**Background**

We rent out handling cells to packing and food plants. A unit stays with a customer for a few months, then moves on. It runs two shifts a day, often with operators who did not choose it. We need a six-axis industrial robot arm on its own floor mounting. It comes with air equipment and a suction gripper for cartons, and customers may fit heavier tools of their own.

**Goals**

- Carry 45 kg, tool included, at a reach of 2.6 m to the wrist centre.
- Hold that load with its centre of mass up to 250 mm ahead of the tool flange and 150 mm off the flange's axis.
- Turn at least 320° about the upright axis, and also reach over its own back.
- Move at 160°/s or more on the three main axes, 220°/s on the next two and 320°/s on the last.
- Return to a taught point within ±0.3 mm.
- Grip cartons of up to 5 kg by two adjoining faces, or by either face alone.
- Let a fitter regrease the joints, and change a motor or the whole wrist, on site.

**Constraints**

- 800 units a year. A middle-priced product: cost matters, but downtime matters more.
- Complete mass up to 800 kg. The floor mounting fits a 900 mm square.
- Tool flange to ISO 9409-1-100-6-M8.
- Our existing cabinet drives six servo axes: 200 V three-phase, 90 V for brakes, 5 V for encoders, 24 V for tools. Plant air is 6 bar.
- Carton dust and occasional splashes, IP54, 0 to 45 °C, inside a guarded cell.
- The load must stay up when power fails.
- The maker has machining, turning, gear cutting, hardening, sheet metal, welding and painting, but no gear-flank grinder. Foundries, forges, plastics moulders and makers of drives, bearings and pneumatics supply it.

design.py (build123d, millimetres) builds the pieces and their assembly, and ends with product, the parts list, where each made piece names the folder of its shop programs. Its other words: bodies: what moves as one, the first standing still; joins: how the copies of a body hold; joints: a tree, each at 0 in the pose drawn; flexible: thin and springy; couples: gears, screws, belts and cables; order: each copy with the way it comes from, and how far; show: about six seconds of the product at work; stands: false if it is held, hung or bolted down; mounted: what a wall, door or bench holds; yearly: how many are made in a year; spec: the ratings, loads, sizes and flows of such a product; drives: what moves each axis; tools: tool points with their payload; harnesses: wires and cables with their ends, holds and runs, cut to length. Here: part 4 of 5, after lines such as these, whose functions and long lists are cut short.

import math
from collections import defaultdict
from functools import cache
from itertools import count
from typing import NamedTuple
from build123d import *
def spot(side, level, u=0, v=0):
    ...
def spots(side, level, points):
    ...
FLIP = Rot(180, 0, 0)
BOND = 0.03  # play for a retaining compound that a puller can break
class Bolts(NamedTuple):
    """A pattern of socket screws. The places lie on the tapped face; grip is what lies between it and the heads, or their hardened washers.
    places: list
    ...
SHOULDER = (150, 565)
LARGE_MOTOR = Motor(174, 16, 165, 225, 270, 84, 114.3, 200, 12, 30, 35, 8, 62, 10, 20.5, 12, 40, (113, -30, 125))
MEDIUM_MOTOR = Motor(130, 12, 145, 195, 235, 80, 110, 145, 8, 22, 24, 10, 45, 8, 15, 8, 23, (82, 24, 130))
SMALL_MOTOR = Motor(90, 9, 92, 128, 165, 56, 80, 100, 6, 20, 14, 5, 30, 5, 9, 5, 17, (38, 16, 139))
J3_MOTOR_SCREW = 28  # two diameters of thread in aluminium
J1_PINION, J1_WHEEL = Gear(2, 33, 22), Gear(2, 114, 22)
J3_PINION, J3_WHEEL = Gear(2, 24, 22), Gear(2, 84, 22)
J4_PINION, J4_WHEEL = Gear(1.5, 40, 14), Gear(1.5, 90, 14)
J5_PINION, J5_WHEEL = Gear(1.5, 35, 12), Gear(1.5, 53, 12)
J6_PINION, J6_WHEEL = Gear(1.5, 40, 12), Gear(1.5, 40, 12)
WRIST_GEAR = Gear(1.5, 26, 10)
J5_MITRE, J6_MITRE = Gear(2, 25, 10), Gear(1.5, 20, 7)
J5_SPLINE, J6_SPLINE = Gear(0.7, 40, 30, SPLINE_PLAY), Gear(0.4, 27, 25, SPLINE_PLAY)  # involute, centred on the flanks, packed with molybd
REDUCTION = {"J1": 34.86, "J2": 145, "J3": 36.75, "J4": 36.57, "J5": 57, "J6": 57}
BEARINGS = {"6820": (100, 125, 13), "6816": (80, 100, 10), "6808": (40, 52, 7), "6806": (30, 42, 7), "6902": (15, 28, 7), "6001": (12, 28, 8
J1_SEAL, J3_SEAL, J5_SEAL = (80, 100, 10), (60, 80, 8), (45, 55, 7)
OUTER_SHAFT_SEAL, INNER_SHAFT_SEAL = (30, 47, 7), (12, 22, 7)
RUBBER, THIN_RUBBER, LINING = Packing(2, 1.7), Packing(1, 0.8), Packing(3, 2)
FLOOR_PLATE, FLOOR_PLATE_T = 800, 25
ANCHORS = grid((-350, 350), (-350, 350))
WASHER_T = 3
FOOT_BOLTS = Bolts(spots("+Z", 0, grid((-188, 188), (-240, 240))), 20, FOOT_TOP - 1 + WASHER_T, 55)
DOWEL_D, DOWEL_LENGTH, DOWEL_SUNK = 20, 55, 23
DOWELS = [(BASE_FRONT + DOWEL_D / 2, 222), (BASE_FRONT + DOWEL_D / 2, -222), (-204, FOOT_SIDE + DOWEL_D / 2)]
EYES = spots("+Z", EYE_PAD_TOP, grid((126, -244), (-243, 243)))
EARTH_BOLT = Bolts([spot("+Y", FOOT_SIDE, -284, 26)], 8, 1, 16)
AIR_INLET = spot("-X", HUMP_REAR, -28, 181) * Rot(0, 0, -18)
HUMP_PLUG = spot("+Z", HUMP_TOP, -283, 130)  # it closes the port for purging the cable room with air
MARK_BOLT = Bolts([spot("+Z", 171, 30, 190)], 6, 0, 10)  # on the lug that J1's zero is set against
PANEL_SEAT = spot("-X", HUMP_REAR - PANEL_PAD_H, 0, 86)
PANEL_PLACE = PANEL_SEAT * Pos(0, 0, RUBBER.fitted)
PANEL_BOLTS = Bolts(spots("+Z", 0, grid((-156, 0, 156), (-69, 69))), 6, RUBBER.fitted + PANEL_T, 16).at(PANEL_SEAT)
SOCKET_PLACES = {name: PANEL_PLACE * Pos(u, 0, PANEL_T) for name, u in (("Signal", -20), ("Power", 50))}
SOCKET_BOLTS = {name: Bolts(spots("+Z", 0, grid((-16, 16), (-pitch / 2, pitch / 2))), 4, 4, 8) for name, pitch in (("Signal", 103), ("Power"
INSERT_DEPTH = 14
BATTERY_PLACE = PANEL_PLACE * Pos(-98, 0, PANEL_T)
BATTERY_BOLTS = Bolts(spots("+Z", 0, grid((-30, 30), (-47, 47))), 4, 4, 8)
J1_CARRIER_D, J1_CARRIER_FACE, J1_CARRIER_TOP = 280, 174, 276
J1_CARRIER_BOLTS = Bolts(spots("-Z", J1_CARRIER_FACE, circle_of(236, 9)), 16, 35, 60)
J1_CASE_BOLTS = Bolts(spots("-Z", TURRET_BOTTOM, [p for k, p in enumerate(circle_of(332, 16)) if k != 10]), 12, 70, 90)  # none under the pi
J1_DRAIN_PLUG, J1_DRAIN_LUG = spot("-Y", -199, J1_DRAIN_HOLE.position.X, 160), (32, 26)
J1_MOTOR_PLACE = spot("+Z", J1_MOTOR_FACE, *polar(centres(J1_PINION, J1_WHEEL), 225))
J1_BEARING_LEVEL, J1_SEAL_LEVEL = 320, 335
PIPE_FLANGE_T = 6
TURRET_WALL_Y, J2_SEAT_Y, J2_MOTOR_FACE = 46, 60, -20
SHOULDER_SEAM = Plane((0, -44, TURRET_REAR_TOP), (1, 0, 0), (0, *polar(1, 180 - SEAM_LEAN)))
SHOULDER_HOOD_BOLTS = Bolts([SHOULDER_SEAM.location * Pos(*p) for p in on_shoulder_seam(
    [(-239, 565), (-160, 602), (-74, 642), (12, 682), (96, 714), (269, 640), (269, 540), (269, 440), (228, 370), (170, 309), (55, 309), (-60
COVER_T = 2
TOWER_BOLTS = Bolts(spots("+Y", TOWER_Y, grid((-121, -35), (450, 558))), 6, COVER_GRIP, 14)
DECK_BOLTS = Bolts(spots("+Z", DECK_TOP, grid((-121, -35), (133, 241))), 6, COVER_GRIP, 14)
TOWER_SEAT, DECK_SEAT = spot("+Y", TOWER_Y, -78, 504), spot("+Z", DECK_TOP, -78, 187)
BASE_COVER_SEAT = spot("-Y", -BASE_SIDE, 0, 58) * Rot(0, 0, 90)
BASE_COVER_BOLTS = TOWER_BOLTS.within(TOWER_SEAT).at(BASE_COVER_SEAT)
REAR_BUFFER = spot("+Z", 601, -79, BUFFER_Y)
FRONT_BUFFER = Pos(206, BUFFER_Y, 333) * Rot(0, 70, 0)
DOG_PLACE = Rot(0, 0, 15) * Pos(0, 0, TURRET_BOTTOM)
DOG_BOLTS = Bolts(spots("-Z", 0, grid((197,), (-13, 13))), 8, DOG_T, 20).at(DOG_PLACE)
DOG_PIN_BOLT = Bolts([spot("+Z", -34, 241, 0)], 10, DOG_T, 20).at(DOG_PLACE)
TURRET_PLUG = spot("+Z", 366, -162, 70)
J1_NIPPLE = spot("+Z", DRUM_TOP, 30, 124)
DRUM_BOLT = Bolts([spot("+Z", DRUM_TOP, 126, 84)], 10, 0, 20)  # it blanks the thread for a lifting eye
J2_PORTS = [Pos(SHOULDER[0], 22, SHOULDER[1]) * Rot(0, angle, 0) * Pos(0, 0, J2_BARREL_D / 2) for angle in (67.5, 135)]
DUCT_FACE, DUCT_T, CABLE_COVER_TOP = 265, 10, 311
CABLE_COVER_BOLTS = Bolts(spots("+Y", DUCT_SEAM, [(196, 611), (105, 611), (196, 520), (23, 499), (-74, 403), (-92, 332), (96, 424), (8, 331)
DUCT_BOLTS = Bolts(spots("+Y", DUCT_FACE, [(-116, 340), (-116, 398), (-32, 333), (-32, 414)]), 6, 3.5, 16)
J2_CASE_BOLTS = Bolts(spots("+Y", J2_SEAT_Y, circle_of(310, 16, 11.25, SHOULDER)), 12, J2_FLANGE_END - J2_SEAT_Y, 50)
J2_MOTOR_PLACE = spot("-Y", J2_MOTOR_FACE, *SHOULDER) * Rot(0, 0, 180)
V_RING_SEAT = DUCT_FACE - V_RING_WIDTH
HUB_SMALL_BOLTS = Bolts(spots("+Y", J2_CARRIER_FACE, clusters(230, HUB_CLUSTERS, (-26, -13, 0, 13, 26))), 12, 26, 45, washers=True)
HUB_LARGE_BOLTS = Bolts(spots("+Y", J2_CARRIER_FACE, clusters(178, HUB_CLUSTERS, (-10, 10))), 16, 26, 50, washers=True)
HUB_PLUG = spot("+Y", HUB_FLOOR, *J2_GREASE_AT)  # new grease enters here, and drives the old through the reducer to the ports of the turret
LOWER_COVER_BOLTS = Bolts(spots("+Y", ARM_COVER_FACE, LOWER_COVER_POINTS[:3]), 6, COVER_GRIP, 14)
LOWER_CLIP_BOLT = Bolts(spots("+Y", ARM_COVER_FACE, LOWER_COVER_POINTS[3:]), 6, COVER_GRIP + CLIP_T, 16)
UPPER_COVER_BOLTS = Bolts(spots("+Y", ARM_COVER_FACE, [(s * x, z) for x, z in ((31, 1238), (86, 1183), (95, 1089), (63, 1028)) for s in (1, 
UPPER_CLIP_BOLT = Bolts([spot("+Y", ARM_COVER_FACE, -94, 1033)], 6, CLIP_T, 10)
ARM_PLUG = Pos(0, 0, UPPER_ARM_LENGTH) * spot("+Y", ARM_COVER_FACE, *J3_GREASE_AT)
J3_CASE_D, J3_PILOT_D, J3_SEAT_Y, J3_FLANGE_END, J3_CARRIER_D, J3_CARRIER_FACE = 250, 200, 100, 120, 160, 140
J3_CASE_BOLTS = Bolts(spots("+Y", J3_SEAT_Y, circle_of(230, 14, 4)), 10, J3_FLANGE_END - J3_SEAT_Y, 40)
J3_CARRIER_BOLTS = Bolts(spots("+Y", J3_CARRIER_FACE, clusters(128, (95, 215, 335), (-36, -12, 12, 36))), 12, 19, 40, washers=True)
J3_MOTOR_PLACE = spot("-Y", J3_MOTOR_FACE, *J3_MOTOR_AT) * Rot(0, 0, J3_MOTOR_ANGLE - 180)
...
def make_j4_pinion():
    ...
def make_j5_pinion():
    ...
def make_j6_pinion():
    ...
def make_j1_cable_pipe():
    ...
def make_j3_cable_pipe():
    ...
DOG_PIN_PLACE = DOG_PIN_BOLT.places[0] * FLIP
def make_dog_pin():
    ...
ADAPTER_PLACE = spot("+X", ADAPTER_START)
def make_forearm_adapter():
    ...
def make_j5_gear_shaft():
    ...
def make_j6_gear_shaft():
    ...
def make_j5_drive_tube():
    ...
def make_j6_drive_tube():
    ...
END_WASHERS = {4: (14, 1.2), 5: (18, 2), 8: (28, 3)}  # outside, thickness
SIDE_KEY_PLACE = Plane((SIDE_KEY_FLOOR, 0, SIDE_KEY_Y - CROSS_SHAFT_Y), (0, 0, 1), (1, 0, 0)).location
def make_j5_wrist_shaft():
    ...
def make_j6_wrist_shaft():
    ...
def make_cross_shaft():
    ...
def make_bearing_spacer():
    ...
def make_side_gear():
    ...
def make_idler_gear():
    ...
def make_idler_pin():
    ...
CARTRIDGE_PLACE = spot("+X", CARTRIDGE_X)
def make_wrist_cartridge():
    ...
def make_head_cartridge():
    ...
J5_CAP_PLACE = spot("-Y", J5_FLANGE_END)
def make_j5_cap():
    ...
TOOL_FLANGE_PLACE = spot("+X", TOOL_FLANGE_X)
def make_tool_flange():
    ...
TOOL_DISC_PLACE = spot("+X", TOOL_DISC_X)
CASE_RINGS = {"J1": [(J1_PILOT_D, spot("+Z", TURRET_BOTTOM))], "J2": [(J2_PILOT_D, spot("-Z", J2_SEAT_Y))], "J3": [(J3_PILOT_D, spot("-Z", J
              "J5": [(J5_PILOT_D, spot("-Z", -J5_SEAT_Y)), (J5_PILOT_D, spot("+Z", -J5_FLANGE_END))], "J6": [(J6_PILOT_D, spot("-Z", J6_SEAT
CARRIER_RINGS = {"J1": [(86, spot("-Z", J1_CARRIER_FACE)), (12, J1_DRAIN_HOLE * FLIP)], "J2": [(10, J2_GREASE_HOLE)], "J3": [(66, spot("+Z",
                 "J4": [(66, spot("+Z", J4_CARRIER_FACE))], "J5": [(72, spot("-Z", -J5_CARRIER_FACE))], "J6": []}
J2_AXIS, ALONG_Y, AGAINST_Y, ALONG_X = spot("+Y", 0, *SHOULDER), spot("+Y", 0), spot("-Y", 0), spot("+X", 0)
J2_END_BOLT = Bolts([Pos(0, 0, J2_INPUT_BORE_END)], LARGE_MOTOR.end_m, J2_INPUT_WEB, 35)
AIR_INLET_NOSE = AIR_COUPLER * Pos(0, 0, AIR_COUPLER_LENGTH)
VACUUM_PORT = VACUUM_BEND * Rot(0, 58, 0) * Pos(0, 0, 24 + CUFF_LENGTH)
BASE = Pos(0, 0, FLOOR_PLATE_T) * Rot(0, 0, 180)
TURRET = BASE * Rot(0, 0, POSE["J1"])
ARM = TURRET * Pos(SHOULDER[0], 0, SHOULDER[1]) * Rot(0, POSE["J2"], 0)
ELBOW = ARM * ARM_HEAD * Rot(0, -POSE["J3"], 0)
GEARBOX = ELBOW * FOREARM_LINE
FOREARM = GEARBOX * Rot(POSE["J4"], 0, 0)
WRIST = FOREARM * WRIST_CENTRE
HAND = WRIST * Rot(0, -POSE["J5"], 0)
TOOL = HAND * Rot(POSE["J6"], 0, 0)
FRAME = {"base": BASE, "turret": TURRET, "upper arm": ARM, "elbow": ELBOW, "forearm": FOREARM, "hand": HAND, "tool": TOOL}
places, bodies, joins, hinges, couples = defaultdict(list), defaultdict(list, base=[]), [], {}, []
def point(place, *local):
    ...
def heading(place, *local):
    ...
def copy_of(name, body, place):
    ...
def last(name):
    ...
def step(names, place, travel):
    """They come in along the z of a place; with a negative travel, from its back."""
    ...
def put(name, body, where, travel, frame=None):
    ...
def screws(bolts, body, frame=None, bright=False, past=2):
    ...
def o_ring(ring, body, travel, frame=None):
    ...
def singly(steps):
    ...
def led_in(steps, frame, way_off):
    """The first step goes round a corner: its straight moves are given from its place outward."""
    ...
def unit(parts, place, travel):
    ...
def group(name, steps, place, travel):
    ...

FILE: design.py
def bearing(size, place, housing, shaft, travel, in_bore="glue", on_shaft="press"):
    """housing, shaft: the body and the copy that each ring sits in or on. A tight inner ring is pushed home by a sleeve on that ring; the outer ring
    slides into its seat, wet with retaining compound, so that no fitting force passes the balls."""
    steps = unit([(f"Bearing {size} outer", housing[0], place), (f"Bearing {size} inner", shaft[0], place)], place, travel)
    joins.extend([ring, seat[1], how] for ring, seat, how in zip(steps[0]["put"], (housing, shaft), (in_bore, on_shaft)) if how)
    return steps


def pressed(name, body, place, travel, onto, frame=None):
    steps = put(name, body, place, travel, frame)
    joins.append([last(name), onto, "press"])
    return steps


def bonded(name, body, place, travel, onto):
    """With retaining compound, or by its own adhesive back."""
    steps = put(name, body, place, travel)
    joins.append([last(name), onto, "glue"])
    return steps


def lined_cover(name, gasket, body, seat):
    return put(f"{gasket} gasket", body, LINING.on(seat), 12) + put(name, body, seat * Pos(0, 0, LINING.fitted), 12)


def same_way(a, b):
    return 1 if Vector(heading(a)).dot(Vector(heading(b))) > -0.5 else -1


def meshed(place, gear, mate_place, mate):
    """The place, turned about its axis until the gear's teeth stand in the gaps of its mate."""
    def bearing_of(a, b):
        p = (a.inverse() * b * Pos(0, 0, 10)).position
        return math.degrees(math.atan2(p.Y, p.X))
    teeth = same_way(place, mate_place) * bearing_of(mate_place, place) * mate.teeth / 360
    return place * Rot(0, 0, bearing_of(place, mate_place) + (teeth + 0.5) * 360 / gear.teeth)


def spins(body, on, place):
    hinges[body] = (on, place)
    return place


def geared(body, gear, driver, mate, between):
    couples.append({"follows": body, "drive": driver, "ratio": -same_way(hinges[body][1], hinges[driver][1]) * mate.teeth / gear.teeth, "between": between})


def reduced(body, joint, between):
    """At J1 and J5 the case is the output, and turns against the input; J1's input is hinged on the case, J5's on the carrier."""
    ratio = {"J1": -REDUCTION["J1"], "J5": 1 - REDUCTION["J5"]}.get(joint, REDUCTION[joint])
    couples.append({"follows": body, "drive": joint, "ratio": ratio, "between": between, "unit": True})


MOTOR_NAMES = {LARGE_MOTOR: "Large motor", MEDIUM_MOTOR: "Medium motor", SMALL_MOTOR: "Small motor"}
motor_copies = {}


def motor_unit(joint, motor, body, place, rotor_place):
    name = MOTOR_NAMES[motor]
    steps = unit([(f"{name} stator", body, place), (f"{name} rotor", f"{joint} rotor", rotor_place), (f"{name} brake", body, place), (f"{name} encoder", body, place)], place, motor.shaft_end + 10)
    motor_copies[joint] = (motor, place, *steps[0]["put"])
    return steps


def end_screw(m, length, body, place):
    return put(f"End washer M{m}", body, place, 40) + screws(Bolts([place], m, END_WASHERS[m][1], length), body)


def mitre(gear, body, apex, shaft):
    """Pressed over its flat up to a shim and a shoulder; an end screw keeps a small one, a set screw a large one."""
    bore, flat, hub, front, back = MITRE_HUBS[gear]
    steps = put(f"Shim {bore}", body, up(apex, back), -40) + pressed(f"{'Large' if gear is J5_MITRE else 'Small'} mitre gear", body, apex, -40, shaft)
    if gear is J5_MITRE:
        return steps + put("Set screw", body, apex * up(MITRE_SET_SCREW.places[0], flat - BOND + SET_SCREW_LENGTH - hub / 2), 12)
    return steps + end_screw(4, 10, body, up(apex, front) * FLIP)


def geared_motor(joint, body, seat, wheel, wheel_body, wheel_copy, screw_length=0):
    """The pinion is keyed on at the bench, and goes in with its motor."""
    gear, motor, _ = PINIONS[joint]
    place, rotor, blank = FRAME[body] * seat, f"{joint} rotor", pinion_blank(*PINIONS[joint])
    shaft = spins(rotor, body, meshed(place * FLIP, gear, hinges[wheel_body][1], wheel))
    bench = [*motor_unit(joint, motor, body, place, shaft * FLIP), *put(f"{joint} pinion", rotor, shaft * Pos(0, 0, motor.shoulder), 50),
             *end_screw(motor.end_m, {5: 12, 8: 20}[motor.end_m], rotor, shaft * Pos(0, 0, motor.shoulder + blank.inner[0][1]))]
    geared(rotor, gear, wheel_body, wheel, [f"{joint} pinion-1", wheel_copy])
    return [*o_ring((motor.pilot_d, seat * FLIP), body, -60), *group(f"{joint} motor", bench, place, motor.shoulder + blank.length + 14),
            *singly(screws(motor.bolts(seat, screw_length), body, past=motor.length if motor is SMALL_MOTOR else 2))]


clamp_holds, earth_screws = {}, {}


def clamp(name, body, closed_after=None):
    """The clip is bent open, laid round the threaded harness and screwed shut."""
    place, d = CLAMPS[name]
    steps = put(f"Harness clamp {d}", body, place, 8) + screws(CLAMP_BOLT.at(place), body)
    eye = FRAME[body] * place * clip_eye(d)
    clamp_holds[name] = {"by": last(f"Harness clamp {d}"), "at": point(eye), "along": heading(eye), "after": closed_after or steps[-1]["put"][0]}
    return steps


def earth_screw(name, bolt):
    steps = put("Earth washer", "base", bolt.places, 10) + screws(bolt, "base", bright=True)
    earth_screws[name] = (*steps[-1]["put"], BASE * bolt.heads()[0])
    return steps


def hose_cuff(body, mouth, spigot):
    steps = pressed("Hose cuff", body, mouth * Pos(0, 0, -CUFF_LENGTH), 30, spigot) + put("Hose clamp", body, mouth * Pos(0, 0, 6 - CUFF_LENGTH), 30)
    joins.append([last("Hose clamp"), last("Hose cuff"), "clamp"])
    return steps


def each(name, body, where, travel):
    return [s for place in where for s in put(name, body, place, travel)]


spins("J1 input", "turret", TURRET)
J2_INPUT = spins("J2 rotor", "turret", TURRET * J2_AXIS * Pos(0, 0, J2_MOTOR_FACE + LARGE_MOTOR.shoulder))
spins("J3 input", "elbow", ELBOW * ALONG_Y)
spins("J4 input", "elbow", GEARBOX * ALONG_X)
SHAFTS = spins("J5 shaft", "forearm", FOREARM * ALONG_X)
spins("J6 shaft", "forearm", SHAFTS)
APEX = WRIST * ALONG_X * FLIP
J5_INPUT = spins("J5 input", "forearm", meshed(WRIST * AGAINST_Y, J5_MITRE, APEX, J5_MITRE))
REAR_CROSS = spins("rear cross shaft", "forearm", meshed(WRIST * ALONG_Y, J6_MITRE, APEX, J6_MITRE))
IDLER = spins("idler", "hand", meshed(HAND * spot("+Y", 0, IDLER_X), WRIST_GEAR, REAR_CROSS, WRIST_GEAR))

FRONT_CROSS = spins("front cross shaft", "hand", meshed(HAND * spot("+Y", 0, FRONT_SHAFT_X), WRIST_GEAR, IDLER, WRIST_GEAR))
J6_INPUT = spins("J6 input", "hand", meshed(HAND * spot("+X", FRONT_SHAFT_X), J6_MITRE, FRONT_CROSS, J6_MITRE))

reduced("J1 input", "J1", ["J1 centre gear-1", "J1 reducer carrier-1"])
reduced("J2 rotor", "J2", ["J2 input gear-1", "J2 reducer carrier-1"])
reduced("J3 input", "J3", ["J3 centre gear-1", "J3 reducer carrier-1"])
reduced("J4 input", "J4", ["J4 centre gear-1", "J4 reducer carrier-1"])
reduced("J5 input", "J5", ["J5 reducer input-1", "J5 reducer case-1"])
reduced("J6 input", "J6", ["J6 reducer input-1", "J6 reducer carrier-1"])
couples.append({"follows": "J5 shaft", "drive": "J5 input", "ratio": 1, "between": ["Large mitre gear-1", "Large mitre gear-2"]})
geared("front cross shaft", J6_MITRE, "J6 input", J6_MITRE, ["Small mitre gear-3", "Small mitre gear-4"])
geared("idler", WRIST_GEAR, "front cross shaft", WRIST_GEAR, ["Idler gear-1", "Side gear-2"])
geared("rear cross shaft", WRIST_GEAR, "idler", WRIST_GEAR, ["Side gear-1", "Idler gear-1"])
couples.append({"follows": "J6 shaft", "drive": "rear cross shaft", "ratio": 1, "between": ["Small mitre gear-2", "Small mitre gear-1"]})


def up(place, z):
    return place * Pos(0, 0, z)


pedestal = [
    *put("Turret", "turret", Location(), 1),
    *pressed("J1 seal", "turret", spot("-Z", J1_SEAL_LEVEL + J1_SEAL[2]), 90, "Turret-1"),
    *group("J1 gear", [*put("J1 centre gear", "J1 input", TURRET, 1), *bearing("6820", up(TURRET, J1_BEARING_LEVEL), ("turret", "Turret-1"), ("J1 input", "J1 centre gear-1"), 20)], BASE, -80),
    *o_ring(*CASE_RINGS["J1"], "turret", -20),
    *unit([("J1 reducer case", "turret", TURRET), ("J1 reducer carrier", "base", BASE)], BASE, -80),
    *screws(J1_CASE_BOLTS, "turret"), *[s for ring in CARRIER_RINGS["J1"] for s in o_ring(ring, "base", 20)],
    *put("J1 cable pipe", "base", Pos(0, 0, J1_CARRIER_FACE - PIPE_FLANGE_T), -190),
    *put("Dog bracket", "turret", DOG_PLACE, -100), *screws(DOG_BOLTS, "turret"),
    *put("Dog pin", "turret", DOG_PIN_PLACE, 40), *screws(DOG_PIN_BOLT, "turret"),
    *group("base", [*put("Base", "base", Location(), 1), *screws(MARK_BOLT, "base", bright=True)], BASE, -60), *screws(J1_CARRIER_BOLTS, "base"),
]
shoulder = [
    *put("Floor plate", "base", FLOOR_PLATE_PLACE, 1),
    *put("Anchor", "base", spots("+Z", -FLOOR_PLATE_T, ANCHORS), 30),
    *put("Anchor washer", "base", spots("+Z", 0, ANCHORS), 40), *put("Anchor nut", "base", spots("+Z", 4, ANCHORS), 40),
    *[s for place in spots("+Z", -DOWEL_SUNK, DOWELS) for s in pressed("Base dowel", "base", place, 30, "Floor plate-1")],
    *group("pedestal", pedestal, BASE, 60),
    *each("Foot washer", "base", [up(place, -WASHER_T) for place in FOOT_BOLTS.heads()], 30), *singly(screws(FOOT_BOLTS, "base", bright=True)),
    *each("Eye bolt", "base", [place * Rot(0, 0, 60) for place in EYES], 30),
    *put("Air inlet", "base", AIR_INLET, 20), *put("Grease plug", "base", HUMP_PLUG, 20),
    *geared_motor("J1", "turret", J1_MOTOR_PLACE, J1_WHEEL, "J1 input", "J1 centre gear-1"),
    *each("Buffer", "turret", [REAR_BUFFER, FRONT_BUFFER], 20), *put("Large grease plug", "turret", TURRET_PLUG, 20), *each("Flush plug", "turret", J2_PORTS, 10),
    *put("Grease nipple", "turret", J1_NIPPLE, 10), *put("Large grease plug", "base", J1_DRAIN_PLUG, 20), *screws(DRUM_BOLT, "turret"),
    *o_ring(*CASE_RINGS["J2"], "turret", -60, TURRET * J2_AXIS),
    *unit([("J2 reducer case", "turret", TURRET * J2_AXIS), ("J2 reducer carrier", "upper arm", ARM * ALONG_Y)], TURRET * J2_AXIS, 90),
    *screws(J2_CASE_BOLTS, "turret"), *o_ring((LARGE_MOTOR.pilot_d, J2_MOTOR_PLACE * FLIP), "turret", -70),
    *group("J2 motor", [*motor_unit("J2", LARGE_MOTOR, "turret", TURRET * J2_MOTOR_PLACE, TURRET * J2_MOTOR_PLACE * Rot(0, 0, 180)),
                        *put("J2 input gear", "J2 rotor", J2_INPUT, 60), *screws(J2_END_BOLT, "J2 rotor", J2_INPUT)], TURRET * J2_MOTOR_PLACE, 100),
    *screws(LARGE_MOTOR.bolts(J2_MOTOR_PLACE), "turret"), *o_ring(*CARRIER_RINGS["J2"], "upper arm", 30, ARM * ALONG_Y),
    step([copy_of("Upper arm", "upper arm", ARM)], ARM * ALONG_Y, 60), *screws(HUB_SMALL_BOLTS, "upper arm"), *screws(HUB_LARGE_BOLTS, "upper arm"), *put("Flush plug", "upper arm", HUB_PLUG, 10),
    *pressed("V ring", "upper arm", spot("+Y", V_RING_SEAT), 20, "Upper arm-1"),
    *group("duct", [*put("Duct plate", "turret", DUCT_PLATE_PLACE, 1), *pressed("Cable bush", "turret", spot("+Y", DUCT_FACE, *SHOULDER), -20, "Duct plate-1")], ARM * ALONG_Y, 30), *screws(DUCT_BOLTS, "turret"),
]
OUTER_SHAFT, INNER_SHAFT = ("J5 shaft", "J5 gear shaft-1"), ("J6 shaft", "J6 gear shaft-1")
# A wave washer behind the rear bearing, whose outer ring slides, holds both shafts up to the J4 centre gear. It takes a stack from 1 too long to 1 too short.
gear_shafts = [
    *put("J6 gear shaft", "J6 shaft", up(SHAFTS, REAR_BEARING_X), 1),
    *bearing("6902", up(SHAFTS, REAR_BEARING_X), ("elbow", "Elbow housing-1"), INNER_SHAFT, -20, in_bore=None), *bearing("6902", up(SHAFTS, J5_GEAR_X), OUTER_SHAFT, INNER_SHAFT, 260),
    *group("J5 gear", [*put("J5 gear shaft", "J5 shaft", up(SHAFTS, J5_GEAR_X), 1), *bearing("6806", up(SHAFTS, J4_GEAR_X), ("J4 input", "J4 centre gear-1"), OUTER_SHAFT, 210)], SHAFTS, 260),
    *bearing("6801", up(SHAFTS, J5_GEAR_X + J5_GEAR_SHAFT.inner[2][1]), OUTER_SHAFT, INNER_SHAFT, 60),
    *pressed("Inner shaft seal", "J5 shaft", up(SHAFTS, J5_GEAR_X + J5_GEAR_SHAFT.length) * FLIP, -60, "J5 gear shaft-1"),
]
elbow = [
    *put("Elbow housing", "elbow", Location(), 1),
    *pressed("J3 seal", "elbow", spot("+Y", J3_SEAL_LEVEL - J3_SEAL[2]), 120, "Elbow housing-1"),
    *o_ring(*CASE_RINGS["J3"], "elbow", -70, ELBOW * ALONG_Y),
    *group("J3 reducer", [*unit([("J3 reducer case", "elbow", ELBOW * ALONG_Y), ("J3 reducer carrier", "upper arm", ARM * ARM_HEAD * ALONG_Y), ("J3 centre gear", "J3 input", ELBOW * ALONG_Y)], ELBOW * ALONG_Y, 1),
                          *bearing("6816", ELBOW * spot("-Y", J3_BEARING_LEVEL), ("elbow", "Elbow housing-1"), ("J3 input", "J3 centre gear-1"), 20)], ELBOW * ALONG_Y, 110),
    *screws(J3_CASE_BOLTS, "elbow"), *[s for ring in CARRIER_RINGS["J3"] for s in o_ring(ring, "upper arm", 30, ARM * ARM_HEAD * ALONG_Y)],
    *put("J3 cable pipe", "upper arm", ARM_HEAD * spot("-Y", J3_CARRIER_FACE + PIPE_FLANGE_T), -160),
    *put("Wave washer", "elbow", spot("+X", REAR_BEARING_X - WAVE_WASHER_HEIGHT, *FOREARM_AXIS), 120),
    *group("gear shafts", gear_shafts, SHAFTS, 120), *o_ring(*CASE_RINGS["J4"], "elbow", -180, SHAFTS),
    *unit([("J4 reducer case", "elbow", GEARBOX * ALONG_X), ("J4 reducer carrier", "forearm", SHAFTS), ("J4 centre gear", "J4 input", GEARBOX * ALONG_X)], SHAFTS, 240),
    *screws(J4_CASE_BOLTS, "elbow", GEARBOX),
    *geared_motor("J6", "elbow", J6_MOTOR_PLACE, J6_WHEEL, "J6 shaft", "J6 gear shaft-1"),
    *geared_motor("J5", "elbow", J5_MOTOR_PLACE, J5_WHEEL, "J5 shaft", "J5 gear shaft-1"),
    *geared_motor("J4", "elbow", J4_MOTOR_PLACE, J4_WHEEL, "J4 input", "J4 centre gear-1"),
    *put("Clamp bracket", "elbow", CLAMP_BRACKET_PLACE, 20), *screws(CLAMP_BRACKET_BOLTS.at(CLAMP_BRACKET_PLACE), "elbow", bright=True),
    *geared_motor("J3", "elbow", J3_MOTOR_PLACE, J3_WHEEL, "J3 input", "J3 centre gear-1", J3_MOTOR_SCREW),
    *[s for place in STOP_PAD_PLACES for s in put("Stop pad", "elbow", place, 10) + put("Stop pad screw", "elbow", STOP_PAD_BOLTS.at(place).heads(), 22)],
    *put("Grease plug", "elbow", ELBOW_PLUG, 20), *each("Flush plug", "elbow", J3_PORTS + GEARBOX_PORTS, 10), *put("Tool socket", "elbow", TOOL_SOCKET, 20),
]
forearm = [
    *group("elbow", elbow, ELBOW * ALONG_Y, -40), *screws(J3_CARRIER_BOLTS.at(ARM_HEAD), "upper arm"), *put("Grease plug", "upper arm", ARM_PLUG, 20),
    *o_ring(*CARRIER_RINGS["J4"], "forearm", 110, SHAFTS),
    *group("adapter", [*put("Forearm adapter", "forearm", ADAPTER_PLACE, 1),
                       *bearing("6806", up(SHAFTS, J4_CARRIER_FACE), ("forearm", "Forearm adapter-1"), OUTER_SHAFT, -20, on_shaft="glue"),
                       *pressed("Outer shaft seal", "forearm", spot("-X", ADAPTER_START + ADAPTER.inner[2][1] + OUTER_SHAFT_SEAL[2]), -30, "Forearm adapter-1")], SHAFTS, 120),
    *screws(J4_CARRIER_BOLTS, "forearm"),
    *put("J6 drive tube", "J6 shaft", up(SHAFTS, REAR_BEARING_X + J6_GEAR_SHAFT.length - J6_SPLINE.width), 40),
    *put("J5 drive tube", "J5 shaft", up(SHAFTS, J5_GEAR_X + J5_GEAR_SHAFT.length - J5_SPLINE.width), 820),
    step([copy_of("Forearm", "forearm", FOREARM)], SHAFTS, 860), *singly(screws(ROOT_BOLTS, "forearm")),
]


def cross_shaft(body, axis, housing, travel):
    """The second bearing, like the side gear after it, is drawn on by the thread in the shaft's end. The end screw clamps gear, inner rings and spacer."""
    bench = put("Cross shaft", body, up(axis, CROSS_SHAFT_Y), 1)
    shaft, (near, far) = (body, last("Cross shaft")), CROSS_BEARINGS_Y
    bench += [*bearing("6001", up(axis, near), housing, shaft, 70), *put("Bearing spacer", body, up(axis, far - BEARING_SPACER.length), 60), *mitre(J6_MITRE, body, axis, shaft[1])]
    return [*group(body, bench, axis, travel), step([copy_of("Wave washer", housing[0], up(axis, far - WAVE_WASHER_HEIGHT))], axis, 30),
            *bearing("6001", up(axis, far), housing, shaft, 30, in_bore=None), *put("Parallel key", body, up(axis, CROSS_SHAFT_Y) * SIDE_KEY_PLACE, 10)]


wrist_body = [
    *put("Wrist body", "forearm", WRIST_CENTRE, 1), *each("Flush plug", "forearm", [WRIST_CENTRE * place for place in J5_PORTS], 10),
    *bonded("Seal sleeve", "forearm", WRIST_CENTRE * spot("+Y", WRIST_HUB_START), 40, "Wrist body-1"),
    *cross_shaft("rear cross shaft", REAR_CROSS, ("forearm", "Wrist body-1"), -150),
]
CARTRIDGE, OUTER_STUB, INNER_STUB = ("forearm", "Wrist cartridge-1"), ("J5 shaft", "J5 wrist shaft-1"), ("J6 shaft", "J6 wrist shaft-1")
wrist_cartridge = [
    *put("Wrist cartridge", "forearm", WRIST_CENTRE * CARTRIDGE_PLACE, 1),
    *group("J5 stub", [*put("J5 wrist shaft", "J5 shaft", WRIST * spot("+X", J5_STUB_X), 1), *bearing("6806", WRIST * up(CARTRIDGE_PLACE, WRIST_CARTRIDGE.inner[2][1]), CARTRIDGE, OUTER_STUB, -150),
                       *mitre(J5_MITRE, "J5 shaft", APEX, "J5 wrist shaft-1")], SHAFTS, 150),
    *bearing("6806", WRIST * spot("-X", CARTRIDGE_X + WRIST_CARTRIDGE.inner[1][1]), CARTRIDGE, OUTER_STUB, 70),
    *put("Circlip 30", "J5 shaft", WRIST * spot("-X", J5_STUB_X + J5_STUB_GROOVE), 60), *pressed("Outer shaft seal", "forearm", WRIST_CENTRE * CARTRIDGE_PLACE, -60, "Wrist cartridge-1"),
    *group("J6 stub", [*put("J6 wrist shaft", "J6 shaft", WRIST * spot("+X", J6_STUB_X), 1),
                       *[s for k in (1, 0) for s in bearing("6801", WRIST * spot("+X", J5_STUB_X + J5_STUB.inner[2][1] + k * BEARINGS["6801"][2]), OUTER_STUB, INNER_STUB, -210)],
                       *mitre(J6_MITRE, "J6 shaft", APEX, "J6 wrist shaft-1")], SHAFTS, 220),
    *bearing("6801", WRIST * spot("-X", J5_STUB_X + J5_STUB.inner[1][1]), OUTER_STUB, INNER_STUB, 60),
    *put("Circlip 12", "J6 shaft", WRIST * spot("-X", J6_STUB_X + J6_STUB_GROOVE), 60), *pressed("Inner shaft seal", "J5 shaft", WRIST * spot("+X", J5_STUB_X), -60, "J5 wrist shaft-1"),
]
head_cartridge = [*put("Head cartridge", "hand", spot("+Y", CROSS_BEARINGS_Y[0], FRONT_SHAFT_X), 1), *cross_shaft("front cross shaft", FRONT_CROSS, ("hand", "Head cartridge-1"), -70)]
# The wrist cartridge, the wrist's flange, the gear case and its cover go on with flange sealant; the gear case is packed with grease before its cover. Neither is drawn
wrist = [
    *wrist_body, *group("wrist cartridge", wrist_cartridge, SHAFTS, -150), *screws(CARTRIDGE_BOLTS, "forearm", WRIST),
    step([copy_of("Tilting housing", "hand", HAND)], HAND * ALONG_X, 160), *each("Flush plug", "hand", J6_PORTS, 10),
    *o_ring(*CARRIER_RINGS["J5"], "forearm", -50, WRIST * AGAINST_Y), *o_ring(CASE_RINGS["J5"][0], "hand", -20, HAND * AGAINST_Y),
    *group("J5 reducer", [*unit([("J5 reducer case", "hand", HAND * AGAINST_Y), ("J5 reducer carrier", "forearm", WRIST * AGAINST_Y), ("J5 reducer input", "J5 input", J5_INPUT)], J5_INPUT, 1),
                          *mitre(J5_MITRE, "J5 input", J5_INPUT, "J5 reducer input-1")], J5_INPUT, 90),
    *singly(screws(J5_CARRIER_BOLTS, "forearm", WRIST)), *o_ring(CASE_RINGS["J5"][1], "hand", 20, HAND * AGAINST_Y), *put("J5 cap", "hand", J5_CAP_PLACE, 30), *screws(J5_CASE_BOLTS, "hand"),
    *group("head cartridge", head_cartridge, FRONT_CROSS, 70), *o_ring(*CASE_RINGS["J6"], "hand", -20, HAND * ALONG_X),
    *group("J6 reducer", [*unit([("J6 reducer case", "hand", HAND * ALONG_X), ("J6 reducer carrier", "tool", TOOL * ALONG_X), ("J6 reducer input", "J6 input", J6_INPUT)], J6_INPUT, 1),
                          *mitre(J6_MITRE, "J6 input", J6_INPUT, "J6 reducer input-1"), *put("Large grease plug", "tool", J6_ANVIL_PORT.places, 20)], J6_INPUT, 40),
    *screws(J6_CASE_BOLTS, "hand"), *put("Tool flange", "tool", TOOL_FLANGE_PLACE, 20), *screws(J6_CARRIER_BOLTS, "tool"),
    *group("gear case", [*put("Gear case", "hand", Location(), 1), *pressed("Idler pin", "hand", spot("+Y", GEAR_CASE_FACE, IDLER_X), 40, "Gear case-1"),
                         *bearing("6808", HAND * spot("+Y", GEAR_CASE_FACE), ("hand", "Gear case-1"), ("forearm", "Wrist body-1"), -20, on_shaft="glue"),
                         *pressed("J5 seal", "hand", spot("+Y", SEAL_BOSS_FACE), -20, "Gear case-1")], IDLER, 40),
    *screws(GEAR_CASE_BOLTS, "hand"), *put("Wrist hose stay", "hand", WRIST_STAY_PLACE, 30), *screws(WRIST_STAY_BOLTS, "hand"),
    *[s for k, (body, shaft) in enumerate((("rear cross shaft", REAR_CROSS), ("front cross shaft", FRONT_CROSS)), 1)
      for s in pressed("Side gear", body, up(shaft, WRIST_HUB_END), 30, f"Cross shaft-{k}") + end_screw(4, 10, body, up(shaft, WRIST_HUB_END + SIDE_GEAR.length))],
    *group("idler", [*put("Idler gear", "idler", up(IDLER, WRIST_HUB_END + 2), 1), *bearing("6901", up(IDLER, GEAR_CASE_FACE + IDLER_PIN.outer[1][1]), ("idler", "Idler gear-1"), ("hand", "Idler pin-1"), -20)], IDLER, 30),
    *put("Circlip 12", "hand", spot("+Y", GEAR_CASE_FACE + IDLER_GROOVE - CIRCLIPS[12][2], IDLER_X), 20),
    *put("Gear cover", "hand", GEAR_COVER_PLACE, -20), *screws(GEAR_COVER_BOLTS, "hand"),
]
connector_panel = [
    *put("Connector panel", "base", PANEL_PLACE, 1),
    *[s for name, place in SOCKET_PLACES.items() for s in put(f"{name} socket", "base", place, 30) + screws(SOCKET_BOLTS[name].at(place), "base")],
    *put("Battery box", "base", BATTERY_PLACE, 70), *screws(BATTERY_BOLTS.at(BATTERY_PLACE), "base"),
]

# The harness is threaded first. The base's clip is closed on its bracket in front of the window, and goes in with the wires; the others follow upward.
harness_fixings = [
    *group("base clamp", [*put("Clamp bracket", "base", BASE_BRACKET_PLACE, 1), *clamp("base", "base", "@base clamp")], BASE * PANEL_SEAT, 170), *screws(BASE_BRACKET_BOLTS, "base", bright=True),
    *earth_screw("screens", SCREEN_BOLT), *earth_screw("PE", PE_BOLT),
    *clamp("turret", "turret"), *clamp("trough", "turret"), *clamp("duct", "turret"), *clamp("lower arm", "upper arm"), *clamp("upper arm", "upper arm"),
    *led_in(clamp("elbow", "elbow"), ELBOW, ELBOW_CLAMP_WAY_OFF),
]
# The wrist is offered up on two guide studs in its flange, and its shafts are turned by hand until the J5 spline and then the J6 spline have entered.
# The duct plate and the cable cover go on with flange sealant, and a dab of it closes the butts of the elbow's three gaskets. It is not drawn
covers = [
    *group("wrist", wrist, SHAFTS, 90), *singly(screws(WRIST_BOLTS, "forearm")), *harness_fixings,
    *put("Panel gasket", "base", RUBBER.on(PANEL_SEAT), 20), *group("connector panel", connector_panel, BASE * PANEL_PLACE, 70), *screws(PANEL_BOLTS, "base"),
    *earth_screw("base", EARTH_BOLT), *earth_screw("panel", PANEL_EARTH_BOLT),
    *[s for seat in (TOWER_SEAT, DECK_SEAT) for s in lined_cover("Turret plate", "Turret plate", "turret", seat)],
    *[s for bolts in (TOWER_BOLTS, DECK_BOLTS) for s in put("Turret plate screw", "turret", bolts.heads(), bolts.length + 2)],
    *lined_cover("Base cover", "Turret plate", "base", BASE_COVER_SEAT), *screws(BASE_COVER_BOLTS, "base"),
    step([copy_of("Cable cover", "turret", TURRET)], ARM * ALONG_Y, 50), *screws(CABLE_COVER_BOLTS, "turret", bright=True),
    *put("Shoulder gasket", "turret", RUBBER.on(SHOULDER_SEAM.location), 320), step([copy_of("Shoulder hood", "turret", TURRET)], TURRET * SHOULDER_SEAM.location, 320), *screws(SHOULDER_HOOD_BOLTS, "turret", bright=True),
    *lined_cover("Lower arm cover", "Lower cover", "upper arm", LOWER_COVER_SEAT), *screws(LOWER_COVER_BOLTS, "upper arm", bright=True),
    *put("Upper cover gasket", "upper arm", LINING.on(up(UPPER_COVER_PLACE, COVER_T)), -20), *put("Upper arm cover", "upper arm", UPPER_COVER_PLACE, -20), *screws(UPPER_COVER_BOLTS, "upper arm", bright=True),
    *[s for name, place in zip(CLIP_EYES, CLIP_PLACES) for s in put(name, "upper arm", place, 20)], *screws(LOWER_CLIP_BOLT, "upper arm"), *screws(UPPER_CLIP_BOLT, "upper arm", bright=True),
    *[s for name, seat in HOOD_SEATS.items() for s in bonded(f"{name} gasket", "elbow", THIN_RUBBER.on(seat), 8, "Elbow housing-1")],
    {"group": "elbow hood", "steps": [{"put": [copy_of("Elbow hood", "elbow", ELBOW)]}, *put("Grommet", "elbow", GROMMET_PLACE, 12), *put("Hose union", "elbow", AIR_OUTLET, 30)]},
    *led_in([{"put": ["@elbow hood"]}], ELBOW, ELBOW_HOOD_WAY_OFF),
    *[s for bolts in ELBOW_HOOD_BOLTS for s in screws(bolts, "elbow", bright=True)],
    *lined_cover("Elbow cover", "Elbow cover", "elbow", ELBOW_COVER_SEAT), *screws(ELBOW_COVER_BOLTS, "elbow"),
]
gripper = [
    *put("Tool disc", "tool", TOOL_DISC_PLACE, 1), *pressed("Tool dowel", "tool", up(TOOL_DOWEL, -10), -20, "Tool disc-1"),
    step([copy_of("Gripper beam", "tool", TOOL * BEAM_PLACE)], TOOL * ALONG_X, 20), *screws(BEAM_BOLTS, "tool"),
]
equipment = [
    *put("Equipment shelf", "elbow", SHELF_PLACE, 80), *screws(EQUIPMENT_BOLTS, "elbow", bright=True),
    *group("valve", [*put("Valve plate", "elbow", Pos(0, 0, SHELF_TOP), 1), *put("Valve", "elbow", VALVE_PLACE, 20), *screws(VALVE_BOLTS.at(VALVE_PLACE), "elbow"),
                     *each("Push in fitting", "elbow", [VALVE_PLACE * place for place in VALVE_PORTS], 10)], ELBOW, 30),
    *screws(VALVE_PLATE_BOLTS, "elbow"),
    *put("Junction box", "elbow", BOX_PLACE, 30), *screws(BOX_BOLTS.at(BOX_PLACE), "elbow"),
    *put("Blind gland", "elbow", BOX_PLACE * GLAND_PLACES[0], 12), *each("Cable gland", "elbow", [BOX_PLACE * place for place in GLAND_PLACES[1:]], 12),
    *put("Valve board", "elbow", up(BOX_PLACE, BOARD_LEVEL), 90), *screws(BOARD_BOLTS.at(up(BOX_PLACE, BOARD_LEVEL)), "elbow"),
    *put("Junction box lid", "elbow", BOX_PLACE, 20), *screws(LID_BOLTS.at(BOX_PLACE), "elbow"),
    *group("ejector", [*put("Saddle", "forearm", SADDLE_PLACE, 1), *put("Ejector", "forearm", EJECTOR_PLACE, 20), *screws(EJECTOR_BOLTS.at(EJECTOR_PLACE), "forearm"),
                       *put("Silencer", "forearm", [EJECTOR_PLACE * place for place in SILENCER_PLACES], 15), *each("Push in fitting", "forearm", [EJECTOR_PLACE * place for place in EJECTOR_PORTS], 10),
                       *hose_cuff("forearm", EJECTOR_PLACE * VACUUM_PORT * Rot(0, 0, 180), "Ejector-1"),
                       *put("Forearm hose stay", "forearm", HOSE_STAY_PLACE, 20), *screws(HOSE_STAY_BOLTS, "forearm"), *put("Lock nut", "forearm", [place * FLIP for place in HOSE_STAY_BOLTS.places], 12)], FOREARM, 40),
    *screws(SADDLE_BOLTS, "forearm", bright=True),
    *group("gripper", gripper, TOOL * ALONG_X, 30), *screws(TOOL_BOLTS, "tool"),
    *put("Cup plate", "tool", CUP_PLATE_PLACE, 20), *screws(CUP_PLATE_BOLTS, "tool"),
    *put("Wing plate", "tool", WING_PLACE, 20), *screws(WING_BOLTS, "tool"),
    *put("Gusset", "tool", GUSSET_PLACE, -20), *screws(GUSSET_BOLTS, "tool"), *put("Vacuum relief", "tool", RELIEF_PLACE, 15),
    *[s for place in SIDE_CUPS + WING_CUPS for s in unit([("Cup fitting", "tool", TOOL * place), ("Suction cup", "tool", TOOL * place)], TOOL * place, 15)],
    *each("Cup tube fitting", "tool", [up(place, -GRIPPER_T) * FLIP for place in SIDE_CUPS], 10), *put("Vacuum manifold", "tool", MANIFOLD_PLACE, 15),
    *hose_cuff("tool", MANIFOLD_PLACE * MANIFOLD_SPIGOT * Rot(0, 0, 90), "Vacuum manifold-1"),
    *each("Cup elbow", "tool", [up(place, -GRIPPER_T) * FLIP * Rot(0, 0, -angle) for place, angle in zip(WING_CUPS, TEE_ANGLES)], 10), *put("Wing tee", "tool", TEE_PLACE, 10),
]
order = [{"put": shoulder[0]["put"]}, *shoulder[1:], *forearm, *covers, *equipment]

# ---- Wiring and air lines
# The controller's cabinet, with the six servo amplifiers, the brake outputs and the stop circuit, is left out; its two cables plug into the base.
# Power socket:  200 V three-phase and earth from each amplifier (J1 and J3 12.6 A on 40 A pins, J2 32 A on 70 A pins, J4 to J6 4.6 A on 10 A pins; the peaks
#                of 48, 74 and 10 A last under a second), and 90 V, 0.4 A to release each brake.
#                The cabinet has their breakers and fuses. Its stop circuit cuts both, and the brakes close by their springs.
#                The socket's earth contact has a 10 mm2 wire to an earth screw of its own in the base. The outer lead, as thick, bonds the panel to the base.
# Signal socket: 5 V, 0.3 A and a serial pair for each encoder; 24 V, 0.5 A and two outputs for the tool.
#                The encoders' screens run from pin 7, which is bonded to the plug's shell, to an earth screw of their own in the base.
# Battery box:   6 V, fused, through two splices to all six encoders, which it keeps counting.
# Tool:          24 V from the elbow's socket to the fused valve board, and from there to the valve's two coils.
# Air:           6 bar from the plant's line at the tee on the base, along the arm to the valve. Each of its two stations feeds a vacuum circuit of its own,
#                so that idle cups don't bleed those at work: two ejector modules, the suction hose and the manifold for the four side cups, limited to 0.6 bar
#                by the relief; the third module, a tube and the tee for the wing's two. A cup holds about 70 N at 0.6 bar.

POWER_MODULES = {"heavy": (-34, 4, 70, 16), "medium": (0, 8, 40, 6), "light": (34, 24, 10, 2.5)}  # place along the socket, pins, their amps and mm2
POWER_WIRES = {LARGE_MOTOR: ("heavy", 10, 32), MEDIUM_MOTOR: ("medium", 4, 12.6), SMALL_MOTOR: ("light", 1, 4.6)}  # module, mm2, amps
PE_CONTACT, PE_WIRE = -50, "10 mm2 green-yellow"  # its place along the socket; as thick as the thickest phase
BRAKE_WIRES = ("light", 0.5, 0.4)
ENCODER_CORES = [("5V", "red", 0.34, 0.3), ("0V", "black", 0.34, 0.3), ("SD", "white", 0.14, 0.02), ("nSD", "brown", 0.14, 0.02)]
SHARED_CORES = [("6V", "yellow", 0.14, 0.01), ("0VB", "green", 0.14, 0.01), ("screen", "grey", 0.14, 0)]
PLUG_CODES = {"J1": 0, "J2": 0, "J3": 20, "J4": 0, "J5": 80, "J6": 120}  # degrees by which the insert is turned against the shell's key
TOOL_CORES = [("+24V", "brown", 0.5), ("OUT2", "white", 0.2), ("GND", "blue", 0.5), ("OUT1", "black", 0.2)]  # M12, A-coded


def way(frame, *points):
    return [point(frame, *p) for p in points]


def lead_end(copy, by, place, **more):
    return {"on": copy, "by": by, "at": point(place), "out": heading(place), "row": heading(place, 1, 0, 0), **more}


def ring_lug(name, angle):
    """Under an earth screw; the wire leaves at that angle about it."""
    screw, head = earth_screws[name]
    return lead_end(screw, "ring M8", head * Rot(0, 0, angle) * Rot(0, -90, 0), after=screw)


def sleeved(*via):
    return {"via": list(via), "cover": "sleeve"}


def arm_harness():
    """It crosses J1, J2 and J3 as loose wires with no sleeve, greased, and is clamped untwisted at the middle of each travel."""
    def insert(name, pins, along=0, **rating):
        return lead_end("Connector panel-1", f"heavy-duty {pins}", BASE * SOCKET_PLACES[name] * Pos(0, along, -INSERT_DEPTH) * FLIP, drawn=f"{name} socket-1", keyed="coding pins", **rating)

    def in_base(by, *at):
        return {"by": by, "at": point(BASE, *at), "along": heading(BASE, -1, 0, 0)}
    ends = {name: insert("Power", pins, along, amps=amps, mm2=mm2) for name, (along, pins, amps, mm2) in POWER_MODULES.items()}
    ends |= {"signal": insert("Signal", 72, amps=10), "battery": lead_end("Battery box-1", "JST VH 2", BASE * BATTERY_PLACE * Pos(20, 0, -56) * FLIP),
             "tool": lead_end("Tool socket-1", "solder", ELBOW * up(TOOL_SOCKET, -TOOL_SOCKET_LENGTH) * FLIP, pitch=2.5),
             "earth": ring_lug("screens", -90),
             "jackets": in_base("strip", -232, -14, 66), "6V": in_base("splice", -250, -44, 36), "0VB": in_base("splice", -250, -44, 24), "screen": in_base("splice", -250, -6, 30)}
    wires = [["6V", "battery.1", "6V.1", "AWG22 red", 0.06], ["0VB", "battery.2", "0VB.1", "AWG22 black", 0.06], ["screen", "screen.1", "earth.1", "1.5 mm2 grey", 0]]
    wires += [[net, f"signal.{36 + pin}", f"tool.{pin}", f"AWG24 {colour} PTFE", amps] for pin, (net, colour, amps) in enumerate(TOOL_CORES, 1)]
    screened, next_pin = [], defaultdict(lambda: count(1))
    for joint, (motor, place, stator, *_, encoder) in sorted(motor_copies.items()):
        for plug, pins, (m, mouth) in zip("MP", (6, 8), motor.sockets()):
            ends[joint + plug] = lead_end(encoder if mouth.position.Z > motor.brake_end else stator, f"M{m} {pins}", place * mouth, keyed=f"insert coded at {PLUG_CODES[joint]} degrees")
        leads = [*((net, colour, *POWER_WIRES[motor]) for net, colour in (("U", "red"), ("V", "white"), ("W", "black"), ("PE", "green-yellow"))), ("BK+", "orange", *BRAKE_WIRES), ("BK-", "blue", *BRAKE_WIRES)]
        wires += [[f"{joint} {net}", f"{module}.{next(next_pin[module])}", f"{joint}M.{pin}", f"{mm2} mm2 {colour} PTFE flex", amps * (net != "PE")] for pin, (net, colour, module, mm2, amps) in enumerate(leads, 1)]
        cores = [*((f"{joint} {net}", f"signal.{next(next_pin['signal'])}", *wire) for net, *wire in ENCODER_CORES), *((net, f"{net}.1", *wire) for net, *wire in SHARED_CORES)]
        cores = [(next(next_pin["jackets"]), *core) for core in cores]
        wires += [[net, f"jackets.{k}", to, f"{mm2} mm2 {colour}", amps] for k, net, to, colour, mm2, amps in cores]
        screened.append({"kind": "3x2x0.14 screened robot cable", "d": 4.2, "from": "jackets", "to": f"{joint}P",
                         "cores": [[net, str(k), str(pin), f"{colour} {mm2} mm2", amps] for pin, (k, net, _, colour, mm2, amps) in enumerate(cores, 1)]})
    holds = {**clamp_holds, "wrist motors": {"at": point(ELBOW, -60, -146, 156), "along": heading(ELBOW, -1, 0, 0)}}
    runs = [
        *[[module, 190, "base"] for module in POWER_MODULES], ["base", 68, "jackets"], ["jackets", 110, "signal"],
        ["jackets", 60, "6V"], ["6V", 25, "0VB"], ["0VB", 130, "battery"], ["jackets", 55, "screen"], ["screen", 140, "earth"],
        ["base", 600, *way(BASE, (-80, 0, 72), (-18, 0, 105), (0, 0, 180), (0, 0, 350)), *way(TURRET, (-10, -18, 450)), "turret"],
        sleeved("turret", 150, *way(TURRET, (-20, -56, 585)), "J1M"),
        ["turret", 225, *way(TURRET, (-5, -45, 600), (30, -85, 605)), "J1P"],
        sleeved("turret", 360, *way(TURRET, (-10, -70, 610), (-5, -170, 600), (0, -240, 590), (22, -272, 592)), "J2M"),
        ["turret", 330, *way(TURRET, (-5, -70, 600), (-5, -170, 570), (0, -240, 560)), "J2P"],
        sleeved("turret", 430, *way(TURRET, (-30, -28, 585), (-60, -12, 595), (-80, 10, 545), (-78, 50, 450), (-80, 110, 378)), "trough"),
        sleeved("trough", 230, *way(TURRET, (-82, 235, 366), (-65, 280, 378), (-25, 290, 400)), "duct"),
        ["duct", 460, *way(TURRET, (95, 290, 520), (135, 274, 552)), *way(ARM, (0, 232, 0), (0, 188, 30), (0, 178, 100)), "lower arm"],
        sleeved("lower arm", 860, *way(ARM, (0, 180, 620)), "upper arm"),
        ["upper arm", 440, *way(ARM, (0, 205, 1105), (0, 175, 1145), (0, 110, 1150)), *way(ELBOW, (0, -6, 0), (0, -80, 0)), "elbow"],
        sleeved("elbow", 160, *way(ELBOW, (0, -205, -8), (-8, -235, 12)), "J3M"),
        ["elbow", 215, *way(ELBOW, (12, -175, -5), (36, -200, -6)), "J3P"],
        ["elbow", 180, *way(ELBOW, (15, -185, 20), (45, -175, 80)), "tool"],
        sleeved("elbow", 280, *way(ELBOW, (12, -185, 12), (25, -190, 65), (15, -160, 130), (-20, -142, 158)), "wrist motors"),
        *[sleeved("wrist motors", length, point(up(motor_copies[joint][1] * mouth, 78)), joint + plug)
          for joint, lengths in (("J4", (150, 190)), ("J5", (125, 180)), ("J6", (210, 240))) for plug, (_, mouth), length in zip("MP", SMALL_MOTOR.sockets(), lengths)],
    ]
    return {"name": "Arm harness", "after": "@wrist", "ends": ends, "holds": holds, "runs": runs, "wires": wires, "cables": screened}


def hoses(name, lines, runs, **more):
    """A line is its kind, its diameter and its two ends, a and b, then c and d; an end is a copy and the mouth of its fitting."""
    lines = list(zip(("ab", "cd"), lines))
    return {"name": name, "ends": {key: lead_end(copy, "fitting", mouth) for keys, line in lines for key, (copy, mouth) in zip(keys, line[2:])},
            "runs": runs, "cables": [{"kind": kind, "d": d, "from": start, "to": end} for (start, end), (kind, d, *_) in lines], **more}


def hose(name, kind, d, start, run, end, **more):
    return hoses(name, [(kind, d, start, end)], [["a", *run, "b"]], **more)


def push_in(number, name="Push in fitting"):
    return f"{name}-{number}", up(places[name][number - 1], FITTING_LENGTH)


def gland(number):
    place = places["Cable gland"][number - 1]
    return {"by": f"Cable gland-{number}", "at": point(place, 0, 0, 6), "along": heading(place)}


def manifold_port(number):
    return "Vacuum manifold-1", TOOL * MANIFOLD_PLACE * MANIFOLD_PORTS[number]


CLIP_HOLDS = {f"clip {k}": {"by": last(name), "at": point(places[name][0] * eye), "along": heading(places[name][0] * eye)} for k, (name, eye) in enumerate(CLIP_EYES.items(), 1)}
STAY_HOLDS = {"forearm stay": {"tie": "Forearm hose stay-1", "at": point(FOREARM * HOSE_STAY_PLACE, 54, 0, HOSE_STAY_HEIGHT + 24), "along": heading(FOREARM, 0, 1, 0)},
              "wrist stay": {"tie": "Wrist hose stay-1", "at": point(HAND * WRIST_STAY_PLACE, WRIST_STAY_HEIGHT + 24, 0, 17), "along": heading(HAND, -0.7, 1, 0)}}
SUPPLY_HOLDS = {"shelf": {"tie": "Equipment shelf-1", "at": point(ELBOW, 85, -120, SHELF_TOP + 7), "along": heading(ELBOW, 1, 0, 0)},
                "saddle": {"tie": "Saddle-1", "at": point(FOREARM, SADDLE_TIE_X, 0, SADDLE_TOP + 9), "along": heading(FOREARM, 1, 0, 0)}}
harnesses = [
    arm_harness(),
    {"name": "Tool cable", "after": "Valve board-1", "ends": {"a": lead_end("Tool socket-1", "M12 4", ELBOW * up(TOOL_SOCKET, TOOL_SOCKET_LENGTH)), "b": {"board": "Valve board-1", "ref": "J1", "fitted_in_place": True}},
     "holds": {"gland": gland(2)}, "runs": [["a", 500, *way(ELBOW, (200, -170, 140), (170, -160, 280), (90, -100, 345)), "gland", 120, point(ELBOW * BOX_PLACE, 33, -8, 62), "b"]],
     "cables": [{"kind": "4x0.25 cable", "d": 5, "from": "a", "to": "b", "cores": [[net, str(pin), str(pin), colour, amps] for pin, (net, colour, amps) in enumerate(TOOL_CORES, 1)]}]},
    {"name": "Valve cable", "after": "Valve board-1", "ends": {"a": lead_end("Valve-1", "lead", ELBOW * VALVE_PLACE * VALVE_LEAD, pitch=1.5), "b": {"board": "Valve board-1", "ref": "J2", "fitted_in_place": True}},
     "holds": {"gland": gland(1)}, "runs": [{"via": ["a", 177, *way(ELBOW, (-95, 124, 327), (-4, 124, 354)), "gland"], "dressed": True},
                                              ["gland", 120, point(ELBOW * BOX_PLACE, -30, 8, 62), "b"]],
     "cables": [{"kind": "3x0.25 grey cable", "d": 5, "from": "a", "to": "b", "cores": [["COM", "1", "1", "brown", 0.2], ["COIL1", "2", "2", "black", 0.1], ["COIL2", "3", "3", "blue", 0.1]]}]},
    {"name": "Protective conductor", "after": "@base clamp",
     "ends": {"a": lead_end("Power socket-1", "ferrule", BASE * SOCKET_PLACES["Power"] * Pos(0, PE_CONTACT, -INSERT_DEPTH) * FLIP), "b": ring_lug("PE", -90)},
     "runs": [["a", 250, *way(BASE, (-250, 58, 140), (-215, 75, 110), (-215, 95, 55), (-245, 115, 60)), "b"]], "wires": [["PE", "a.1", "b.1", PE_WIRE, 0]]},
    {"name": "Earth lead", "after": "@connector panel", "ends": {"a": ring_lug("base", 0), "b": ring_lug("panel", 180)},
     "runs": [["a", 400, *way(BASE, (-340, 290, 26), (-400, 310, 30), (-430, 290, 60), (-369, 262, 135)), "b"]], "wires": [["PE", "a.1", "b.1", PE_WIRE, 0]]},
    hoses("Air supply", [("black PU hose 16x11", LINE_D, ("Air inlet-1", BASE * AIR_INLET * AIR_INLET_NOSE), ("Hose union-1", ELBOW * up(AIR_OUTLET, UNION_LENGTH)))], holds=CLIP_HOLDS, runs=[
        ["a", 2040, *way(BASE, (-370, 240, 215), (-335, 400, 190), (-230, 505, 165), (-90, 540, 145), (60, 525, 135), (185, 470, 135), (300, 365, 135), (380, 230, 145)),
         *way(TURRET, (238, 330, 180), (296, 330, 295), (354, 330, 469), (362, 325, 588), (294, 300, 690)), "clip 1"],
        ["clip 1", 832, *way(ARM, (1, 262, 383), (-10, 262, 603), (-30, 262, 860)), "clip 2"],
        ["clip 2", 1020, *way(ELBOW, (-140, 235, -135), (-245, 230, -145), (-355, 215, -185), (-430, 150, -230), (-465, 50, -240), (-440, -45, -185), (-375, -65, -90), (-305, -40, -18)), "b"]]),
    hose("Valve supply", "blue PA12 hose 8x6", 8, ("Hose union-1", ELBOW * up(AIR_OUTLET, -AIR_OUTLET_BOSS) * FLIP),
         [552, *way(ELBOW, (-150, -55, 110), (-120, -100, 195)), *way(ELBOW * GROMMET_PLACE, (0, 0, -10), (0, 0, 10)), *way(ELBOW, (-145, -180, 260), (-195, -110, 295), (-223, -47, 345))], push_in(4), after="Hose union-1"),
    hose("Pilot air", "clear PU hose 8x6", 8, push_in(2), [270, *way(ELBOW, (-220, 23, 378), (-245, 23, 402), (-210, 21, 445), (-130, 18, 468))], push_in(1)),
    hoses("Ejector supply", [("clear PU hose 8x6", 8, push_in(outlet), push_in(inlet)) for outlet, inlet in ((3, 6), (5, 7))], holds=SUPPLY_HOLDS, runs=[
        ["a", 490, *way(ELBOW, (-220, -1, 392), (-227, -9, 428), (-169, -25, 443), (-60, -70, 370)), "shelf"],
        ["c", 475, *way(ELBOW, (-220, -21, 392), (-227, -30, 428), (-169, -48, 440), (-60, -88, 366)), "shelf"],
        {"via": ["shelf", 920, *way(ELBOW, (145, -122, 312), (235, -130, 275), (332, -110, 287), (353, -110, 342), (315, -50, 500), (373, 0, 394), (440, 0, 305)), "saddle"], "cover": "ties"},
        ["saddle", 43, "b"], ["saddle", 43, "d"]]),
    # The loops at the flange are fuller than one job needs. The bare robot's J6 turns 400 degrees each way; with these hoses on, the cell's program keeps it within 200
    hoses("Vacuum hose", [(f"clear wire-spiral PU suction hose 25x{SUCTION_BORE}", 25, ("Ejector-1", FOREARM * EJECTOR_PLACE * VACUUM_PORT), ("Vacuum manifold-1", TOOL * MANIFOLD_PLACE * MANIFOLD_SPIGOT)),
                          ("clear PU hose 8x6", 8, push_in(8), ("Wing tee-1", TOOL * up(TEE_PLACE, TEE_LENGTH)))], holds=STAY_HOLDS, runs=[
        ["a", 400, *way(FOREARM, (806, 20, 275), (885, 70, 262), (932, 70, 200)), "forearm stay"],
        ["c", 530, *way(FOREARM, (660, 0, 275), (715, 5, 298), (806, 25, 302), (900, 85, 275), (945, 85, 200)), "forearm stay"],
        {"via": ["forearm stay", 1150, *way(FOREARM, (950, -90, 140), (985, -120, 50), (1010, -90, -60), (1030, 0, -135), (1110, 80, -155), (1213, 160, -110), (1250, 195, -10), (1262, 175, 110)), "wrist stay"], "cover": "conduit 40"},
        ["wrist stay", 1000, *way(HAND, (100, -10, 145), (165, -55, 135), (220, 10, 105), (245, 105, 20), (262, 90, -100)), "b"],
        ["wrist stay", 1050, *way(HAND, (100, -20, 170), (175, -70, 160), (240, 10, 130), (280, 115, 30), (350, 115, -90)), "d"]]),
    *[hose(f"Cup tube {k}", "clear PU hose 6x4", 6, manifold_port(outlet), [length, *way(TOOL, over)], push_in(k, "Cup tube fitting"))
      for k, (outlet, length, over) in enumerate(((3, 370, (345, 95, -60)), (2, 190, (335, 95, -250)), (4, 370, (395, 85, -40)), (1, 160, (404, 90, -235))), 1)],

    hose("Relief tube", "clear PU hose 6x4", 6, manifold_port(0), [260, *way(TOOL, (385, 95, -180), (365, 40, -120))], ("Vacuum relief-1", TOOL * up(RELIEF_PLACE, RELIEF_LENGTH))),
    *[hose(f"Wing tube {k}", "clear PU hose 6x4", 6, ("Wing tee-1", TOOL * TEE_PLACE * Rot(0, 0, angle) * SIDE_PORT), [46], (f"Cup elbow-{k}", place * SIDE_PORT))
      for k, (angle, place) in enumerate(zip(TEE_ANGLES, places["Cup elbow"]), 1)],
]


def placed(name, piece):
    return [place * piece for place in places[name]]


if __name__ == "__main__":
    assembly = Compound(children=[
        *placed("Turret", make_turret()),  # Turret
        *placed("J1 cable pipe", make_j1_cable_pipe()),  # J1 cable pipe
        *placed("Dog bracket", make_dog_bracket()),  # Dog bracket
        *placed("Dog pin", make_dog_pin()),  # Dog pin
        *placed("Base", make_base()),  # Base
        *placed("Clamp bracket", make_clamp_bracket()),  # Clamp bracket
        *placed("Floor plate", make_floor_plate()),  # Floor plate
        *placed("J1 pinion", make_j1_pinion()),  # J1 pinion
        *placed("Upper arm", make_upper_arm()),  # Upper arm
        *placed("Duct plate", make_duct_plate()),  # Duct plate
        *placed("Elbow housing", make_elbow_housing()),  # Elbow housing
        *placed("J3 cable pipe", make_j3_cable_pipe()),  # J3 cable pipe
        *placed("J6 gear shaft", make_j6_gear_shaft()),  # J6 gear shaft
        *placed("J5 gear shaft", make_j5_gear_shaft()),  # J5 gear shaft
        *placed("J6 pinion", make_j6_pinion()),  # J6 pinion
        *placed("J5 pinion", make_j5_pinion()),  # J5 pinion
        *placed("J4 pinion", make_j4_pinion()),  # J4 pinion
        *placed("J3 pinion", make_j3_pinion()),  # J3 pinion
        *placed("Forearm adapter", make_forearm_adapter()),  # Forearm adapter
        *placed("J6 drive tube", make_j6_drive_tube()),  # J6 drive tube
        *placed("J5 drive tube", make_j5_drive_tube()),  # J5 drive tube
        *placed("Forearm", make_forearm()),  # Forearm
        *placed("Wrist body", make_wrist_body()),  # Wrist body
        *placed("Cross shaft", make_cross_shaft()),  # Cross shaft
        *placed("Bearing spacer", make_bearing_spacer()),  # Bearing spacer
        *placed("Wrist cartridge", make_wrist_cartridge()),  # Wrist cartridge
        *placed("J5 wrist shaft", make_j5_wrist_shaft()),  # J5 wrist shaft
        *placed("J6 wrist shaft", make_j6_wrist_shaft()),  # J6 wrist shaft
        *placed("Head cartridge", make_head_cartridge()),  # Head cartridge
        *placed("Tilting housing", make_tilting_housing()),  # Tilting housing
        *placed("J5 cap", make_j5_cap()),  # J5 cap
        *placed("Tool flange", make_tool_flange()),  # Tool flange
        *placed("Gear case", make_gear_case()),  # Gear case
        *placed("Idler pin", make_idler_pin()),  # Idler pin
        *placed("Wrist hose stay", make_wrist_hose_stay()),  # Wrist hose stay
        *placed("Side gear", make_side_gear()),  # Side gear
        *placed("Idler gear", make_idler_gear()),  # Idler gear
        *placed("Gear cover", make_gear_cover()),  # Gear cover
        *placed("Connector panel", make_connector_panel()),  # Connector panel
        *placed("Turret plate", make_turret_plate()),  # Turret plate
